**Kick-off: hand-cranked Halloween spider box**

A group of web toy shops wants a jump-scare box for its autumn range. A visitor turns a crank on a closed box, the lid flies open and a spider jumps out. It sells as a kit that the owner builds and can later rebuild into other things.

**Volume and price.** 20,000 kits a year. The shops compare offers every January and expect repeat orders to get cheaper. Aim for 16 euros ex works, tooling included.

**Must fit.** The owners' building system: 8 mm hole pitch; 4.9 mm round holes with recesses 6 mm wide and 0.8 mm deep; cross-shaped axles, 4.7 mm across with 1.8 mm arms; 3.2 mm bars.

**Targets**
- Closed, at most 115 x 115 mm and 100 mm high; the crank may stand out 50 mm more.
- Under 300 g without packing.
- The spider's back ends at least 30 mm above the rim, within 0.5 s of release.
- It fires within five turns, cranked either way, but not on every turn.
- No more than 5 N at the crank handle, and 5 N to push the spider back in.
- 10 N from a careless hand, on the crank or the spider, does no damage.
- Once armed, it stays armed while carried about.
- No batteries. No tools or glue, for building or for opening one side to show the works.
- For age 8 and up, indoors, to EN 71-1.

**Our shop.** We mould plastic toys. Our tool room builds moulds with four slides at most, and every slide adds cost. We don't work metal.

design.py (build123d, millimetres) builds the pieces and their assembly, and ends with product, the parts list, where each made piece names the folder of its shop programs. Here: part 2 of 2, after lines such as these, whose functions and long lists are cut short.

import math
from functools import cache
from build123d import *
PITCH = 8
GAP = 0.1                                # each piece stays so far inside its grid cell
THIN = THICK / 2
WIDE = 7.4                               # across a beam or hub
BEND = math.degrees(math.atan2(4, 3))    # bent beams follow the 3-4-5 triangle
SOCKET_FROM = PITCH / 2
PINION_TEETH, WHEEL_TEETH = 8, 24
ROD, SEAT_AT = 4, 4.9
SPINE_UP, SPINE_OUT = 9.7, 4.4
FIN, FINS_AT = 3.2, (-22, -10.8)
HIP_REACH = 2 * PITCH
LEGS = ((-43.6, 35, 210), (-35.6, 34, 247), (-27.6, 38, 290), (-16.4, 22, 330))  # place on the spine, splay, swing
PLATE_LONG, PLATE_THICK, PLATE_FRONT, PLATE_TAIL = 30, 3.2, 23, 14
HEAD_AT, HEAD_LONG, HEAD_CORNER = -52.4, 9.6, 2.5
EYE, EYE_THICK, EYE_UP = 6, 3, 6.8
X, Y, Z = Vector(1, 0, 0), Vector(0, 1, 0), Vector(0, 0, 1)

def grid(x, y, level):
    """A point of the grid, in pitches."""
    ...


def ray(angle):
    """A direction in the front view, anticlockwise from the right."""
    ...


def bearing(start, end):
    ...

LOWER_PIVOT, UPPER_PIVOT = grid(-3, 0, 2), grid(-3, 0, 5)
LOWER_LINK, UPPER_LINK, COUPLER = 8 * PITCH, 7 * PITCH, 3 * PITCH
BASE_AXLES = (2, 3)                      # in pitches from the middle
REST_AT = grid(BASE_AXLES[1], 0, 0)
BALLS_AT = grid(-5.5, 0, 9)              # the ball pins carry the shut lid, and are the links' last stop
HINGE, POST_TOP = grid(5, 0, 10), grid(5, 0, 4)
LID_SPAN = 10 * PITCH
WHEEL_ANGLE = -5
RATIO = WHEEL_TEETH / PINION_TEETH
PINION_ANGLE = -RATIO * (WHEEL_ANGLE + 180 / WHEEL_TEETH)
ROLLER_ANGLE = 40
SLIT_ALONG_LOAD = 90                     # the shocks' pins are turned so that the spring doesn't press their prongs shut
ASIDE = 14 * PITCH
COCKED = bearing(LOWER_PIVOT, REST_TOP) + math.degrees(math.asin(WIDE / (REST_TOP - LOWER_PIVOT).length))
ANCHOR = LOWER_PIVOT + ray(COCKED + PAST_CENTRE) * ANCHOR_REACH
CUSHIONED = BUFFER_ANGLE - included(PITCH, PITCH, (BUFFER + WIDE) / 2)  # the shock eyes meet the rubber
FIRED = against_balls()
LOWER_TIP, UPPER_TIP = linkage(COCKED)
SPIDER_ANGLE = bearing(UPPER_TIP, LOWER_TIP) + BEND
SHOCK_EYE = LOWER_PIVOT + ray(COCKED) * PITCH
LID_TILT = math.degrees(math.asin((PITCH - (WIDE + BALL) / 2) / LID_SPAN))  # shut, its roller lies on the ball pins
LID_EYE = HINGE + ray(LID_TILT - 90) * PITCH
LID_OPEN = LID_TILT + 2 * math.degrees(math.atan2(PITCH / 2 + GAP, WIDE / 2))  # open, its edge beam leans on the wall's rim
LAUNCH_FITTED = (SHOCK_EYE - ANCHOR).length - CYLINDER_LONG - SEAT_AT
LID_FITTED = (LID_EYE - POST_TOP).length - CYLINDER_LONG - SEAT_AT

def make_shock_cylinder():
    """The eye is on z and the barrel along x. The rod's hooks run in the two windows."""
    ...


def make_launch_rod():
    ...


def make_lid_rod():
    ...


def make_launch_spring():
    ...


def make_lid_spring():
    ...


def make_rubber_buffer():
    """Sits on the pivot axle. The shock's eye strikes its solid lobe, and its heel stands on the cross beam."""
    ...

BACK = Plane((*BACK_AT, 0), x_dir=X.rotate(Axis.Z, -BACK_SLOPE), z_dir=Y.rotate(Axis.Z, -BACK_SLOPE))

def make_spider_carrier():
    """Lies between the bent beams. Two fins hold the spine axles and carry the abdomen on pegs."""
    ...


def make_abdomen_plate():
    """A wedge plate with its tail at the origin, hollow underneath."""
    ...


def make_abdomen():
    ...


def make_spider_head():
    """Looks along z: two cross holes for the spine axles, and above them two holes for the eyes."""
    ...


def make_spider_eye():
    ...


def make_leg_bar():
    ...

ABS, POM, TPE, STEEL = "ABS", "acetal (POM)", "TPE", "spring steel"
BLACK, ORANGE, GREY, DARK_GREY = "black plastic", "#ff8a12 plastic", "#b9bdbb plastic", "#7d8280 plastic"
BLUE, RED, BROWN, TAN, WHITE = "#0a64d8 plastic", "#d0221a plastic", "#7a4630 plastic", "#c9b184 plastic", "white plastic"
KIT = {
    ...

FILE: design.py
    "Red shock cylinder": (make_shock_cylinder, ABS, RED),
    "Grey shock cylinder": (make_shock_cylinder, ABS, GREY),
    "Launch rod": (make_launch_rod, POM, BLACK),
    "Lid rod": (make_lid_rod, POM, BLACK),
    "Launch spring": (make_launch_spring, STEEL, "nickel steel"),
    "Lid spring": (make_lid_spring, STEEL, "nickel steel"),
    "Rubber buffer": (make_rubber_buffer, TPE, "black rubber"),
    "Spider carrier": (make_spider_carrier, ABS, BLACK),
    "Abdomen plate": (make_abdomen_plate, ABS, BLACK),
    "Abdomen": (make_abdomen, ABS, BLACK),
    "Spider head": (make_spider_head, ABS, BLACK),
    "Spider eye": (make_spider_eye, ABS, WHITE),
    "Leg bar": (make_leg_bar, ABS, BLACK),
}

# ---------------------------------------------------------------- the building instructions
# Each step places one copy, says from which side it comes, and what it snaps into or is pushed onto.
REACH = 110                              # a straight move that clears all that is built
FRONT, REAR = -1, 1
SIDES = {FRONT: "front", REAR: "rear"}
places = {name: [] for name in KIT}
bodies = {"frame": []}
joins, order, springs, bends, named = [], [], [], [], {}


def at(point, axis, along):
    """A piece's origin at a point, its z along axis and its x along along."""
    return Plane(point, x_dir=along, z_dir=axis).location


def facing(point, angle=0, side=FRONT):
    """A piece with its z toward the front or the rear, turned by an angle in the front view."""
    return at(point, Y * side, ray(angle))


def corner(point, long, short):
    return at(point, long.cross(short), long)


def put(steps, piece, place, way=None, snap=(), press=(), body="frame"):
    places[piece].append(place)
    copy = f"{piece}-{len(places[piece])}"
    bodies.setdefault(body, []).append(copy)
    joins.extend([copy, other, "snap"] for other in snap)
    joins.extend([copy, other, "press"] for other in press)
    steps.append({"put": [copy], "from": list(way), "travel": REACH} if way else {"put": [copy]})
    return copy


def mount(steps, name, group, way, snap=(), press=()):
    """Brings in what was built aside; snap and press are the pairs that meet."""
    joins.extend([*pair, "snap"] for pair in snap)
    joins.extend([*pair, "press"] for pair in press)
    steps += [{"group": name, "steps": group}, {"put": [f"@{name}"], "from": list(way), "travel": REACH}]


def build_shock(name, cylinder, rod, spring, eye, foot, fitted):
    steps, way = [], (eye - foot).normalized()
    inner = put(steps, rod, at(foot, -Y, way), body=f"{name} rod")
    wire = put(steps, spring, at(foot + way * SEAT_AT, way, Y), way, body=f"{name} rod")
    outer = put(steps, cylinder, at(eye, -Y, -way), way, snap=[inner], body=f"{name} cylinder")
    springs.append({"copy": wire, "from": [f"{name} rod", list(foot + way * SEAT_AT)], "to": [f"{name} cylinder", list(foot + way * (SEAT_AT + fitted))]})
    return steps, outer, inner


def build_spider():
    """The body with its hips; the legs go on once the links are in place."""
    steps, leg_pins = [], []
    frame = Plane(UPPER_TIP, x_dir=ray(SPIDER_ANGLE), z_dir=-Y)
    back, up = frame.x_dir, frame.y_dir
    carrier = put(steps, "Spider carrier", frame.location, body="spider")
    spines, spine_end = {}, FINS_AT[1] + FIN / 2
    for s in SIDES:
        line = UPPER_TIP + up * SPINE_UP + Y * s * SPINE_OUT
        for k, (along, splay, swing) in reversed(list(enumerate(LEGS))):
            out = Y * s * math.cos(math.radians(splay)) + up * math.sin(math.radians(splay))
            captive = along > FINS_AT[0]
            hip = put(steps, "Hip connector", at(line + back * along, back, out), out if captive else -back, press=[] if captive else [spines[s]], body="spider")
            if captive:
                spines[s] = put(steps, "Axle 7", at(line + back * (spine_end - 3.5 * PITCH + GAP), back, up), -back, press=[carrier, hip], body="spider")
            stub = put(steps, "Axle pin", at(line + back * along + out * (HIP_REACH - PITCH / 2), out, back), out, press=[hip], body="spider")
            rise = out.cross(back) * -s
            leg_pins.append((stub, line + back * along + out * HIP_REACH, out, back * math.cos(math.radians(swing)) + rise * math.sin(math.radians(swing))))
    face = UPPER_TIP + back * (HEAD_AT - HEAD_LONG / 2) + up * SPINE_UP
    head = put(steps, "Spider head", at(face + back * HEAD_LONG / 2, -back, up.cross(-back)), -back, press=spines.values(), body="spider")
    for s in SIDES:
        named["eye"] = put(steps, "Spider eye", at(face + up * EYE_UP + Y * s * SPINE_OUT, -back, up), -back, press=[head], body="spider")
        put(steps, "Black half bush", at(face - back * THIN / 2 + Y * s * SPINE_OUT, back, up), -back, press=[spines[s]], body="spider")
    seat = frame.location * BACK.location
    lift = Plane(seat).z_dir
    plate = put(steps, "Abdomen plate", seat, lift, press=[carrier], body="spider")
    named["abdomen"] = put(steps, "Abdomen", seat * Pos(0, 0, PLATE_THICK), lift, press=[plate], body="spider")
    return steps, carrier, leg_pins


def build_launcher(steps):
    """The lower link with its shocks, buffers and cheeks, from the middle outward."""
    pivot = put(steps, "Axle 9", facing(LOWER_PIVOT))
    link = named["lower link"] = put(steps, "Beam 9", facing(LOWER_PIVOT, COCKED), -Y, body="lower link")
    eye_pin = put(steps, "Shock pin", facing(SHOCK_EYE + Y * PITCH / 2, COCKED + SLIT_ALONG_LOAD), Y, press=[link], body="lower link")
    cheeks, base_axles = {}, []
    near, far = BASE_AXLES
    for s in (REAR, FRONT):
        lane, out = Y * s * PITCH, Y * s
        shock, cylinder, rod = build_shock(f"{SIDES[s]} shock", "Red shock cylinder", "Launch rod", "Launch spring",
                                           SHOCK_EYE + lane, ANCHOR + lane, LAUNCH_FITTED)
        mount(steps, f"{SIDES[s]} shock", shock, out, snap=[(eye_pin, cylinder)])
        buffer = put(steps, "Rubber buffer", facing(LOWER_PIVOT + lane), out, press=[pivot])
        named["raised against"] = [buffer, cylinder]
        anchor = put(steps, "Blue pin", facing(ANCHOR + lane * 1.5, COCKED + SLIT_ALONG_LOAD), out, snap=[rod])
        cheeks[s] = put(steps, "Launcher cheek", facing(LOWER_PIVOT + lane * 2), out, snap=[anchor], press=[pivot, *base_axles[:1]])
        bends.extend([[buffer, cylinder], [buffer, eye_pin]])
        if s == REAR:
            base_axles.append(put(steps, "Axle 7", facing(grid(near, 0, 0)), -Y, press=[cheeks[s]]))
            put(steps, "Beam 2", facing(grid(near, 1, 0)), -Y)
            base_axles.append(put(steps, "Axle 7", facing(grid(far, 0, 0)), -Y))
            named["rest"] = put(steps, "Rest block", facing(REST_AT), -Y, press=base_axles[1:])
            put(steps, "Black bush", facing(grid(near, 0, 0)), -Y, press=base_axles[:1])
            put(steps, "Beam 2", facing(grid(near, -1, 0)), -Y)
        put(steps, "Grey bush", facing(grid(far, 2 * s, 0), 90, -s), out, press=base_axles[1:])
    return cheeks, base_axles


def build_linkage(steps):
    """The spider between its bent beams, the upper links, and the legs."""
    low_axle = put(steps, "Axle 4", facing(LOWER_TIP, SPIDER_ANGLE - BEND), -Y, body="spider")
    for s in SIDES:
        put(steps, "Grey half bush", facing(LOWER_TIP + Y * s * 0.75 * PITCH, SPIDER_ANGLE - BEND), Y * s, press=[low_axle], body="spider")
    spider, carrier, leg_pins = build_spider()
    top_axle = put(spider, "Axle 4", facing(UPPER_TIP - ray(SPIDER_ANGLE) * COUPLER, SPIDER_ANGLE), -Y, press=[carrier], body="spider")
    bent = {REAR: put(spider, "Bent beam", facing(UPPER_TIP + Y * 1.5 * PITCH, SPIDER_ANGLE), Y, press=[top_axle], body="spider")}
    mount(steps, "spider", spider, Y, press=[(bent[REAR], low_axle)])
    bent[FRONT] = put(steps, "Bent beam", facing(UPPER_TIP - Y * 1.5 * PITCH, SPIDER_ANGLE), -Y, press=[top_axle, low_axle], body="spider")
    links, slope = {}, bearing(UPPER_PIVOT, UPPER_TIP)
    for s, side in SIDES.items():
        arm, lane = [], Y * s * PITCH
        piece = "Trigger link" if s == FRONT else "Beam 9"
        links[s] = named[f"{side} link"] = put(arm, piece, facing(UPPER_PIVOT - ray(slope) * PITCH + lane * 3, slope), body=f"{side} link")
        tip = put(arm, "Headed axle 3", facing(UPPER_TIP + lane * 2, SPIDER_ANGLE, s), Y * s, body="spider")
        put(arm, "Grey half bush", facing(UPPER_TIP + lane * 2.25, SPIDER_ANGLE), -Y * s, press=[tip], body="spider")
        mount(steps, f"{side} link", arm, Y * s, press=[(tip, carrier)])
    for stub, knee, out, along in leg_pins:
        leg = put(steps, "Angle connector", at(knee, out, along), out, snap=[stub], body="spider")
        put(steps, "Leg bar", at(knee + along * SOCKET_FROM, along, out), along, press=[leg], body="spider")
    return links


def build_gear_frame(steps, upright):
    """The carrier with the crank axle, the trigger and the drag pinion, on the front upright."""
    post_pin = put(steps, "Blue pin", facing(grid(-3, -3.5, 3), 20), Y, snap=[upright])
    stay = put(steps, "L beam 2x3", corner(grid(-1, -3, 3), -X, -Z), Y, snap=[post_pin])
    pins = [put(steps, piece, facing(grid(x, -3.5, 3), turn), -Y, snap=[stay]) for piece, x, turn in (("Black pin", -2, 130), ("Blue pin", -1, 70))]
    carrier = named["carrier"] = put(steps, "Beam 7", facing(grid(-2, -4, 3)), -Y, snap=pins)
    crank = put(steps, "Crank axle", facing(grid(0, -4.5, 3), PINION_ANGLE, REAR), -Y, snap=[carrier], body="crank")
    named["crank pinion"] = put(steps, "Pinion", facing(grid(0, -5, 3), PINION_ANGLE), -Y, press=[crank], body="crank")
    shaft = put(steps, "Axle 3", facing(grid(2, -4, 3), WHEEL_ANGLE), -Y, body="trigger")
    named["wheel"] = put(steps, "Gear wheel", facing(grid(2, -5, 3), WHEEL_ANGLE), -Y, press=[shaft], body="trigger")
    named["trigger"] = put(steps, "Trigger lever", facing(grid(2, -3.25, 3), WHEEL_ANGLE - 90), Y, press=[shaft], body="trigger")
    put(steps, "Grey half bush", facing(grid(2, -2.75, 3), WHEEL_ANGLE), Y, press=[shaft], body="trigger")
    drag_angle = PINION_ANGLE + 360 / PINION_TEETH
    named["drag pin"] = put(steps, "Axle pin", facing(grid(4, -4.5, 3), drag_angle, REAR), -Y, snap=[carrier], body="drag")
    named["drag pinion"] = put(steps, "Pinion", facing(grid(4, -5, 3), drag_angle), -Y, press=[named["drag pin"]], body="drag")
    return put(steps, "Black pin", facing(grid(-1, -2.5, 2)), Y, snap=[stay])


def build_chassis(steps):
    """Returns the pins that the left and the rear wall go onto."""
    cheeks, base_axles = build_launcher(steps)
    links = build_linkage(steps)
    tie = []
    cross_beam = put(tie, "Beam 7", at(grid(-4, -3, 1), X, Y))
    hubs = {s: put(tie, "Hub pin", at(grid(-3, 2 * s, 1), Y, -X), X, snap=[cross_beam]) for s in SIDES}
    mount(steps, "cross beam", tie, -X)
    rear_pins = []
    for s in (REAR, FRONT):
        out = Y * s
        tee = put(steps, "T beam", facing(grid(-3, 3 * s, 0)), out)
        tee_pins = [put(steps, "Blue pin", facing(grid(x, 3.5 * s, 0)), out, snap=[tee]) for x in (-4, -2)]
        heel = put(steps, "Black long pin" if s == FRONT else "Blue long pin", facing(grid(-3, 3.5 * s, 1), 60, -s), out, snap=[hubs[s]], press=[tee])
        link_pin = put(steps, "Smooth pin", facing(UPPER_PIVOT + out * 3.5 * PITCH, 10), out, snap=[links[s]])
        bush_pins = [put(steps, "Bush pin", facing(grid(x, 3.5 * s, 0), 90, s), out, press=[base_axle]) for x, base_axle in zip(BASE_AXLES, base_axles)]
        stand = corner(grid(-3, 4 * s, 1), Z, X)
        if s == REAR:
            inner = put(steps, "Beam 2", facing(grid(-2, 3, 2)), out)
            first = put(steps, "Blue long pin", facing(grid(-2, 3.5, 2)), out, snap=[cheeks[s]], press=[inner])
            second = put(steps, "Blue long pin", facing(grid(-1, 3.5, 2), 0, REAR), out, snap=[inner])
            put(steps, "Beam 2", facing(grid(-2, 4, 2)), out, snap=[first], press=[second])
            upright, extra = put(steps, "L beam 3x5", stand, out, snap=[heel, link_pin]), [second]
        else:
            gears, extra = [], []
            upright = put(gears, "L beam 3x5", stand)
            stay_pin = build_gear_frame(gears, upright)
            mount(steps, "gear frame", gears, out, snap=[(upright, heel), (upright, link_pin), (stay_pin, cheeks[s])])
        rail = put(steps, "Beam 11", facing(grid(-5, 4 * s, 0)), out, snap=tee_pins, press=bush_pins)
        *left_pins, right_pin = [put(steps, "Black pin", facing(grid(x, 4.5 * s, 0), turn), out, snap=[rail]) for x, turn in ((-5, 50), (-1, 110), (1, 80))]
        left = put(steps, "L beam 3x5", corner(grid(-1, 5 * s, 0), -X, Z), out, snap=left_pins + extra)
        right = put(steps, "L beam 2x4" if s == FRONT else "L beam 3x5", corner(grid(1, 5 * s, 0), X, Z), out, snap=[right_pin, *bush_pins])
        wall_pins = (put(steps, "Blue long pin", facing(grid(-1, 5.5 * s, 1), 30, -s), out, snap=[upright], press=[left]),
                     put(steps, "Black pin", facing(grid(1, 5.5 * s, 1), 160), out, snap=[right]))
        rear_pins = rear_pins or wall_pins
    connectors = {s: put(steps, "Four pin connector", at(grid(-5, 2 * s, 1), Z, Y), -X, snap=[cross_beam]) for s in SIDES}
    return connectors, rear_pins


def finish_side_wall(steps, x, stripe_pins):
    """Two panels onto the pins of the middle stripe, then the edge beams and the pins for the rear corner."""
    panels, edges = {}, {}
    for s in SIDES:
        panels[s] = put(steps, "Wall panel", at(grid(x, 2 * s, 5), X * x, Z), Y * s, snap=stripe_pins)
        pins = [put(steps, "Black pin", facing(grid(x, 3.5 * s, level), 25 * level), Y * s, snap=[panels[s]]) for level in (2, 8)]
        edges[s] = put(steps, "Beam 11", facing(grid(x, 4 * s, 0), 90), Y * s, snap=pins)
    return panels, edges, [put(steps, "Black pin", facing(grid(x, 4.5, level)), Y, snap=[edges[REAR]]) for level in (1, 9)]


def build_left_wall():
    steps = []
    stripe = put(steps, "Orange beam 9", facing(grid(-6, 0, 2), 90))
    pins = [put(steps, "Blue long pin", facing(grid(-6, 0.5, level), 90), Y, press=[stripe]) for level in (3, 8)]
    panels, edges, corner_pins = finish_side_wall(steps, -6, pins)
    put(steps, "Black pin", facing(grid(-6, -4.5, 9), 70), -Y, snap=[edges[FRONT]])
    named["ball"] = [put(steps, "Ball pin", at(BALLS_AT + Y * s * 3 * PITCH, -X, Y), X, snap=[panels[s]]) for s in SIDES][0]
    return steps, panels, corner_pins


def build_lid(shut):
    """The lid without its hinge. Returns its hinge-side beam, and the two axle pins that the hinge connectors take."""
    steps, stubs = [], {}
    panel = named["lid panel"] = put(steps, "Lid panel", shut * at(grid(0, 0, 10), Z, Y), body="lid")
    right = Plane(shut).x_dir
    for side, outer_beam, start in ((-1, "Beam 11", -5), (1, "Beam 9", -4)):
        out = right * side
        long_pins = [put(steps, "Blue long pin", shut * at(grid(2.5 * side, y, 10), X * side, Y + Z), out, snap=[panel], body="lid") for y in (-3, 3)]
        short_pin = put(steps, "Black pin", shut * at(grid(2.5 * side, 0, 10), X, Y), out, snap=[panel], body="lid")
        inner = put(steps, "Beam 11", shut * at(grid(3 * side, -5, 10), X, Y), out, snap=[short_pin], press=long_pins, body="lid")
        end_pin, end_hole = ("Axle pin", 5) if side > 0 else ("Black pin", 4)
        end_pins = {s: put(steps, end_pin, shut * at(grid(3.5 * side, end_hole * s, 10), -X, Y), out, snap=[inner], body="lid") for s in SIDES}
        outer = put(steps, outer_beam, shut * at(grid(4 * side, start, 10), X, Y), out, snap=[] if side > 0 else end_pins.values(), press=long_pins, body="lid")
        if side > 0:
            edge, stubs, named["lid beam"] = outer, end_pins, inner
            continue
        roller = []
        spin = lambda y: shut * facing(grid(-5, y, 10), ROLLER_ANGLE)
        shaft = put(roller, "Red axle 11", spin(0), body="roller")
        hubs = [put(roller, "Hub pin", shut * facing(grid(-5, 0, 10)), -Y, body="lid")]
        named["roller"] = [put(roller, "Lid roller", spin(y * s), Y * s, press=[shaft], body="roller") for s in SIDES for y in (1.5, 3.5)][1]
        hubs += [put(roller, "Hub pin", shut * facing(grid(-5, 5 * s, 10)), Y * s, body="lid") for s in SIDES]
        mount(steps, "roller", roller, out, snap=[(hub_pin, outer) for hub_pin in hubs])
    return steps, edge, stubs


def build_right_wall():
    """The wall with the hinge, the lid, the post and the lid shock."""
    steps = []
    shut = Pos(HINGE) * Rot(0, -LID_TILT, 0) * Pos(-HINGE)
    stripe = put(steps, "Beam 9", facing(grid(6, 0, 2), 90))
    pins = [put(steps, "Blue long pin", facing(grid(6, 0.5, level), 90), Y, press=[stripe]) for level in (3, 8)]
    panels, _, corner_pins = finish_side_wall(steps, 6, pins)
    wall_pins = {s: put(steps, "Blue pin", at(grid(5.5, 3 * s, 9), X, Y), -X, snap=[panels[s]]) for s in SIDES}
    hinge, bearings = [], {}
    shaft = put(hinge, "Red axle 11", shut * facing(HINGE), body="lid")
    middle = put(hinge, "Hub pin", shut * facing(HINGE, 180), -Y, body="lid")
    for s in SIDES:
        put(hinge, "Hinge sleeve", shut * facing(grid(5, 1.5 * s, 10)), Y * s, press=[shaft], body="lid")
        bearings[s] = put(hinge, "Hinge bearing", at(grid(5, 3 * s, 9), X, Z), Y * s)
    lever = put(hinge, "Lid lever", shut * facing(grid(5, -4, 10), -90), -Y, press=[shaft], body="lid")
    put(hinge, "Black bush", shut * facing(grid(5, 4, 10)), Y, press=[shaft], body="lid")
    knuckles = {s: put(hinge, "Hinge connector", shut * facing(grid(5, 5 * s, 10), 180), Y * s, press=[shaft], body="lid") for s in SIDES}
    mount(steps, "hinge", hinge, -X, snap=[(bearings[s], wall_pins[s]) for s in SIDES])
    lid, edge, stubs = build_lid(shut)
    mount(steps, "lid", lid, -Plane(shut).x_dir, snap=[(edge, middle)], press=[(stubs[s], knuckles[s]) for s in SIDES])
    post = []
    block = put(post, "Post foot", at(grid(5, -3, 1), X, -Y))
    stem = put(post, "Axle 3", at(grid(5, -4, 2), Z, X), Z, press=[block])
    put(post, "Grey bush", at(grid(5, -4, 2), Z, X), Z, press=[stem])
    top = put(post, "Angle connector", facing(grid(5, -4, 4), -90), Z, press=[stem])
    foot_pin = put(steps, "Black pin", at(grid(5.5, -3, 1), X, Y), -X, snap=[panels[FRONT]])
    mount(steps, "post", post, -X, snap=[(block, foot_pin)])
    high_pin = put(steps, "Smooth pin", facing(LID_EYE - Y * 4.5 * PITCH, 70), -Y, snap=[lever], body="lid")
    lane = -Y * 5 * PITCH
    shock, cylinder, rod = build_shock("lid shock", "Grey shock cylinder", "Lid rod", "Lid spring", LID_EYE + lane, POST_TOP + lane, LID_FITTED)
    low_pin = put(steps, "Smooth pin", facing(POST_TOP - Y * 4.5 * PITCH, 100), -Y, snap=[top])
    mount(steps, "lid shock", shock, -Y, snap=[(cylinder, high_pin), (rod, low_pin)])
    named["lid stop"] = [edge, panels[FRONT]]
    return steps, corner_pins


def build_end_wall(lies, stripe_piece, lowest, levels, crank_rest=None):
    """The rear wall, or the front one, which has a shorter stripe over the crank and a rest under it."""
    steps, panels, corners = [], {}, {}
    stripe = put(steps, stripe_piece, lies * at(grid(0, 6, lowest), X, Z))
    pins = [put(steps, "Blue long pin", lies * at(grid(-0.5, 6, level), X, Z), -X, press=[stripe]) for level in levels]
    for s in (-1, 1):
        if crank_rest and s > 0:
            pins.append(put(steps, "Blue long pin", lies * at(grid(-0.5, 6, crank_rest), X, Z), X, snap=[panels[-1]]))
            put(steps, "Beam 1", lies * at(grid(0, 6, crank_rest), X, Z), X, press=pins[-1:])
        panels[s] = put(steps, "Wall panel", lies * at(grid(2 * s, 6, 5), Y, Z), X * s, snap=pins)
        edge_pins = [put(steps, "Black pin", lies * at(grid(3.5 * s, 6, level), X, Z), X * s, snap=[panels[s]]) for level in (3, 7)]
        corners[s] = put(steps, "Corner panel", lies * at(grid(4 * s, 6, 5), Z * s, X * s), X * s, snap=edge_pins)
    return steps, panels, corners


def build_crank():
    steps = []
    start = Vector(-2 * PITCH, ASIDE + 7 * PITCH, WIDE / 2)
    on_axis = lambda pitches, throw=0: at(start + X * pitches * PITCH + Y * throw * PITCH, X, Y)
    sleeve = put(steps, "Crank joiner", on_axis(0))
    stub = put(steps, "Axle 2", on_axis(1.5), X, press=[sleeve])
    arm = put(steps, "Crank arm", on_axis(2), X, press=[stub])
    put(steps, "Crank grip", on_axis(3.5, 2), X, snap=[arm])
    return steps


def build_box():
    connectors, base_pins = build_chassis(order)
    left, panels, left_pins = build_left_wall()
    mount(order, "left wall", left, -X, snap=[(connectors[s], panels[s]) for s in SIDES])
    right, right_pins = build_right_wall()
    mount(order, "right wall", right, X)
    rear, panels, corners = build_end_wall(Location(), "Orange beam 9", 2, (2, 8))
    pinned = [*zip(base_pins, panels.values()), *[(p, corners[-1]) for p in left_pins], *[(p, corners[1]) for p in right_pins]]
    mount(order, "rear wall", rear, Y, snap=pinned)
    boxed = set(bodies["frame"])
    laid_down = Pos(0, ASIDE, THIN) * Rot(-90, 0, 0) * Pos(-grid(0, 6, 5))
    front, _, corners = build_end_wall(laid_down, "Orange beam 7", 4, (5, 8), crank_rest=2)
    for s, level in ((-1, 1), (1, 1), (-1, 9)):
        put(front, "Black pin", laid_down * facing(grid(6 * s, 4.5, level)), Z, snap=[corners[s]])
    mount(order, "front wall", front, Z)
    mount(order, "crank", build_crank(), Z)
    return [copy for copy in bodies["frame"] if copy not in boxed]


@cache
def shape(maker):
    return maker()


def copies(piece):
    return [place * shape(KIT[piece][0]) for place in places[piece]]


if __name__ == "__main__":
    taken_off = build_box()
    assembly = Compound(children=[
        *copies("Beam 1"),  # Beam 1
        *copies("Beam 2"),  # Beam 2
        *copies("Beam 7"),  # Beam 7
        *copies("Beam 9"),  # Beam 9
        *copies("Beam 11"),  # Beam 11
        *copies("Orange beam 7"),  # Orange beam 7
        *copies("Orange beam 9"),  # Orange beam 9
        *copies("L beam 3x5"),  # L beam 3x5
        *copies("L beam 2x4"),  # L beam 2x4
        *copies("L beam 2x3"),  # L beam 2x3
        *copies("T beam"),  # T beam
        *copies("Bent beam"),  # Bent beam
        *copies("Launcher cheek"),  # Launcher cheek
        *copies("Lid lever"),  # Lid lever
        *copies("Trigger link"),  # Trigger link
        *copies("Trigger lever"),  # Trigger lever
        *copies("Wall panel"),  # Wall panel
        *copies("Lid panel"),  # Lid panel
        *copies("Corner panel"),  # Corner panel
        *copies("Black pin"),  # Black pin
        *copies("Blue pin"),  # Blue pin
        *copies("Smooth pin"),  # Smooth pin
        *copies("Black long pin"),  # Black long pin
        *copies("Blue long pin"),  # Blue long pin
        *copies("Shock pin"),  # Shock pin
        *copies("Axle pin"),  # Axle pin
        *copies("Bush pin"),  # Bush pin
        *copies("Ball pin"),  # Ball pin
        *copies("Hub pin"),  # Hub pin
        *copies("Four pin connector"),  # Four pin connector
        *copies("Axle 2"),  # Axle 2
        *copies("Axle 3"),  # Axle 3
        *copies("Axle 4"),  # Axle 4
        *copies("Axle 7"),  # Axle 7
        *copies("Axle 9"),  # Axle 9
        *copies("Red axle 11"),  # Red axle 11
        *copies("Headed axle 3"),  # Headed axle 3
        *copies("Crank axle"),  # Crank axle
        *copies("Grey bush"),  # Grey bush
        *copies("Black bush"),  # Black bush
        *copies("Grey half bush"),  # Grey half bush
        *copies("Black half bush"),  # Black half bush
        *copies("Rest block"),  # Rest block
        *copies("Lid roller"),  # Lid roller
        *copies("Crank joiner"),  # Crank joiner
        *copies("Hinge sleeve"),  # Hinge sleeve
        *copies("Angle connector"),  # Angle connector
        *copies("Hip connector"),  # Hip connector
        *copies("Hinge connector"),  # Hinge connector
        *copies("Hinge bearing"),  # Hinge bearing
        *copies("Post foot"),  # Post foot
        *copies("Pinion"),  # Pinion
        *copies("Gear wheel"),  # Gear wheel
        *copies("Crank arm"),  # Crank arm
        *copies("Crank grip"),  # Crank grip
        *copies("Red shock cylinder"),  # Red shock cylinder
        *copies("Grey shock cylinder"),  # Grey shock cylinder
        *copies("Launch rod"),  # Launch rod
        *copies("Lid rod"),  # Lid rod
        *copies("Launch spring"),  # Launch spring
        *copies("Lid spring"),  # Lid spring
        *copies("Rubber buffer"),  # Rubber buffer
        *copies("Spider carrier"),  # Spider carrier
        *copies("Abdomen plate"),  # Abdomen plate
        *copies("Abdomen"),  # Abdomen
        *copies("Spider head"),  # Spider head
        *copies("Spider eye"),  # Spider eye
        *copies("Leg bar"),  # Leg bar
    ])

    def hinge(name, on, moves, point, axis=-Y, **more):
        return {"name": name, "type": "hinge", "on": on, "moves": moves, "at": list(point), "axis": list(axis), **more}

    def shock_joints(name, driven, eye, foot):
        return [hinge(f"{name} eye", driven, f"{name} cylinder", eye),
                {"name": f"{name} stroke", "type": "slide", "on": f"{name} cylinder", "moves": f"{name} rod", "at": list(eye), "axis": list((foot - eye).normalized())}]

    def loop(first, second, point):
        return {"between": [first, second], "at": list(point), "axis": list(Y)}

    STROKE = FIRED - COCKED
    LID_LANE = -Y * 5 * PITCH
    product = {
        "name": "Halloween spider box",
        "yearly": 20000,
        "pieces": {name: {"folder": maker.__name__.removeprefix("make_"), "material": material, "finish": finish} for name, (maker, material, finish) in KIT.items()},
        "bodies": bodies,
        "joins": joins,
        "joints": [
            hinge("crank", "frame", "crank", grid(0, -4, 3), after={"lid": LID_OPEN, "launch": STROKE}),
            hinge("trigger", "frame", "trigger", grid(2, -4, 3)),
            hinge("drag", "frame", "drag", grid(4, -4, 3)),  # tight on purpose: its pin's ribs brake the gears
            hinge("launch", "frame", "lower link", LOWER_PIVOT, range=[0, STROKE], holds_by=named["raised against"]),  # raised, the springs press the shock eyes into the rubber
            hinge("spider", "lower link", "spider", LOWER_TIP),
            *[hinge(f"{side} link", "frame", f"{side} link", UPPER_PIVOT + Y * s * 3 * PITCH) for s, side in SIDES.items()],
            *[joint for s, side in SIDES.items()
              for joint in shock_joints(f"{side} shock", "lower link", SHOCK_EYE + Y * s * PITCH, ANCHOR + Y * s * PITCH)],
            hinge("lid", "frame", "lid", HINGE, Y, range=[0, LID_OPEN]),
            *shock_joints("lid shock", "lid", LID_EYE + LID_LANE, POST_TOP + LID_LANE),
            hinge("roller", "lid", "roller", HINGE - ray(LID_TILT) * LID_SPAN),
        ],
        "loops": [
            *[loop(f"{side} link", "spider", UPPER_TIP + Y * s * 3 * PITCH) for s, side in SIDES.items()],
            *[loop(f"{side} shock rod", "frame", ANCHOR + Y * s * 2 * PITCH) for s, side in SIDES.items()],
            loop("lid shock rod", "frame", POST_TOP - Y * 4 * PITCH),
        ],
        "couples": [
            {"follows": "trigger", "drive": "crank", "ratio": -1 / RATIO, "between": [named["wheel"], named["crank pinion"]]},
            {"follows": "drag", "drive": "trigger", "ratio": -RATIO, "between": [named["drag pinion"], named["wheel"]]},
        ],
        "stops": [
            {"joint": "launch", "at": 0, "between": [named["lower link"], named["rest"]]},
            {"joint": "launch", "at": STROKE, "between": [named["front link"], named["ball"]]},
            {"joint": "lid", "at": 0, "between": [named["roller"], named["ball"]]},
            {"joint": "lid", "at": LID_OPEN, "between": named["lid stop"]},
        ],
        "followers": [{"joint": "launch", "between": [named["front link"], named["trigger"]], "pushed": True},
                      *[{"joint": "lid", "between": [named[struck], named[striker]], "pushed": True}
                        for struck, striker in (("lid panel", "eye"), ("lid panel", "abdomen"), ("lid beam", "abdomen"))]],
        "springs": springs,
        "bends": bends,
        "drives": [],  # it has no motor: a hand turns the crank, and springs do the rest
        "order": order,
        "beside": taken_off,
        "spec": {
            "size": [13 * PITCH, None, 11 * PITCH],
            "grams": 240,
            "work": [{"drive": "crank", "by": "finger", "out": "trigger", "travel": 360 / RATIO, "newtons": 60}],
        },
        "show": [
            {"move": {"crank": -255}, "seconds": 1.2, "steady": True},                               # the lever comes round to the front link
            {"move": {"crank": -360, "launch": 8.3}, "seconds": 0.5, "steady": True},                # and lifts it, until the eyes touch the lid
            {"move": {"crank": -450, "launch": 14.6, "lid": 7}, "seconds": 0.25, "steady": True},    # here the springs take over
            {"move": {"crank": -500, "launch": 17.4, "lid": 12.2}, "seconds": 0.2, "steady": True},  # the spider's back knocks the lid,
            {"move": {"lid": LID_OPEN}, "seconds": 0.12, "steady": True},                            # which flies open,
            {"move": {"launch": STROKE}, "seconds": 0.3, "steady": True},                            # and the spider jumps out
            {"move": {"launch": CUSHIONED - COCKED + 3}, "seconds": 0.25},                           # the buffers spring back
            {"move": {"crank": -360 * RATIO}, "seconds": 1.5},                                       # to reset: turn the lever clear,
            {"move": {"launch": 0}, "seconds": 1},                                                   # press the spider down
            {"move": {"lid": 0}, "seconds": 0.7},                                                    # and shut the lid
        ],
    }
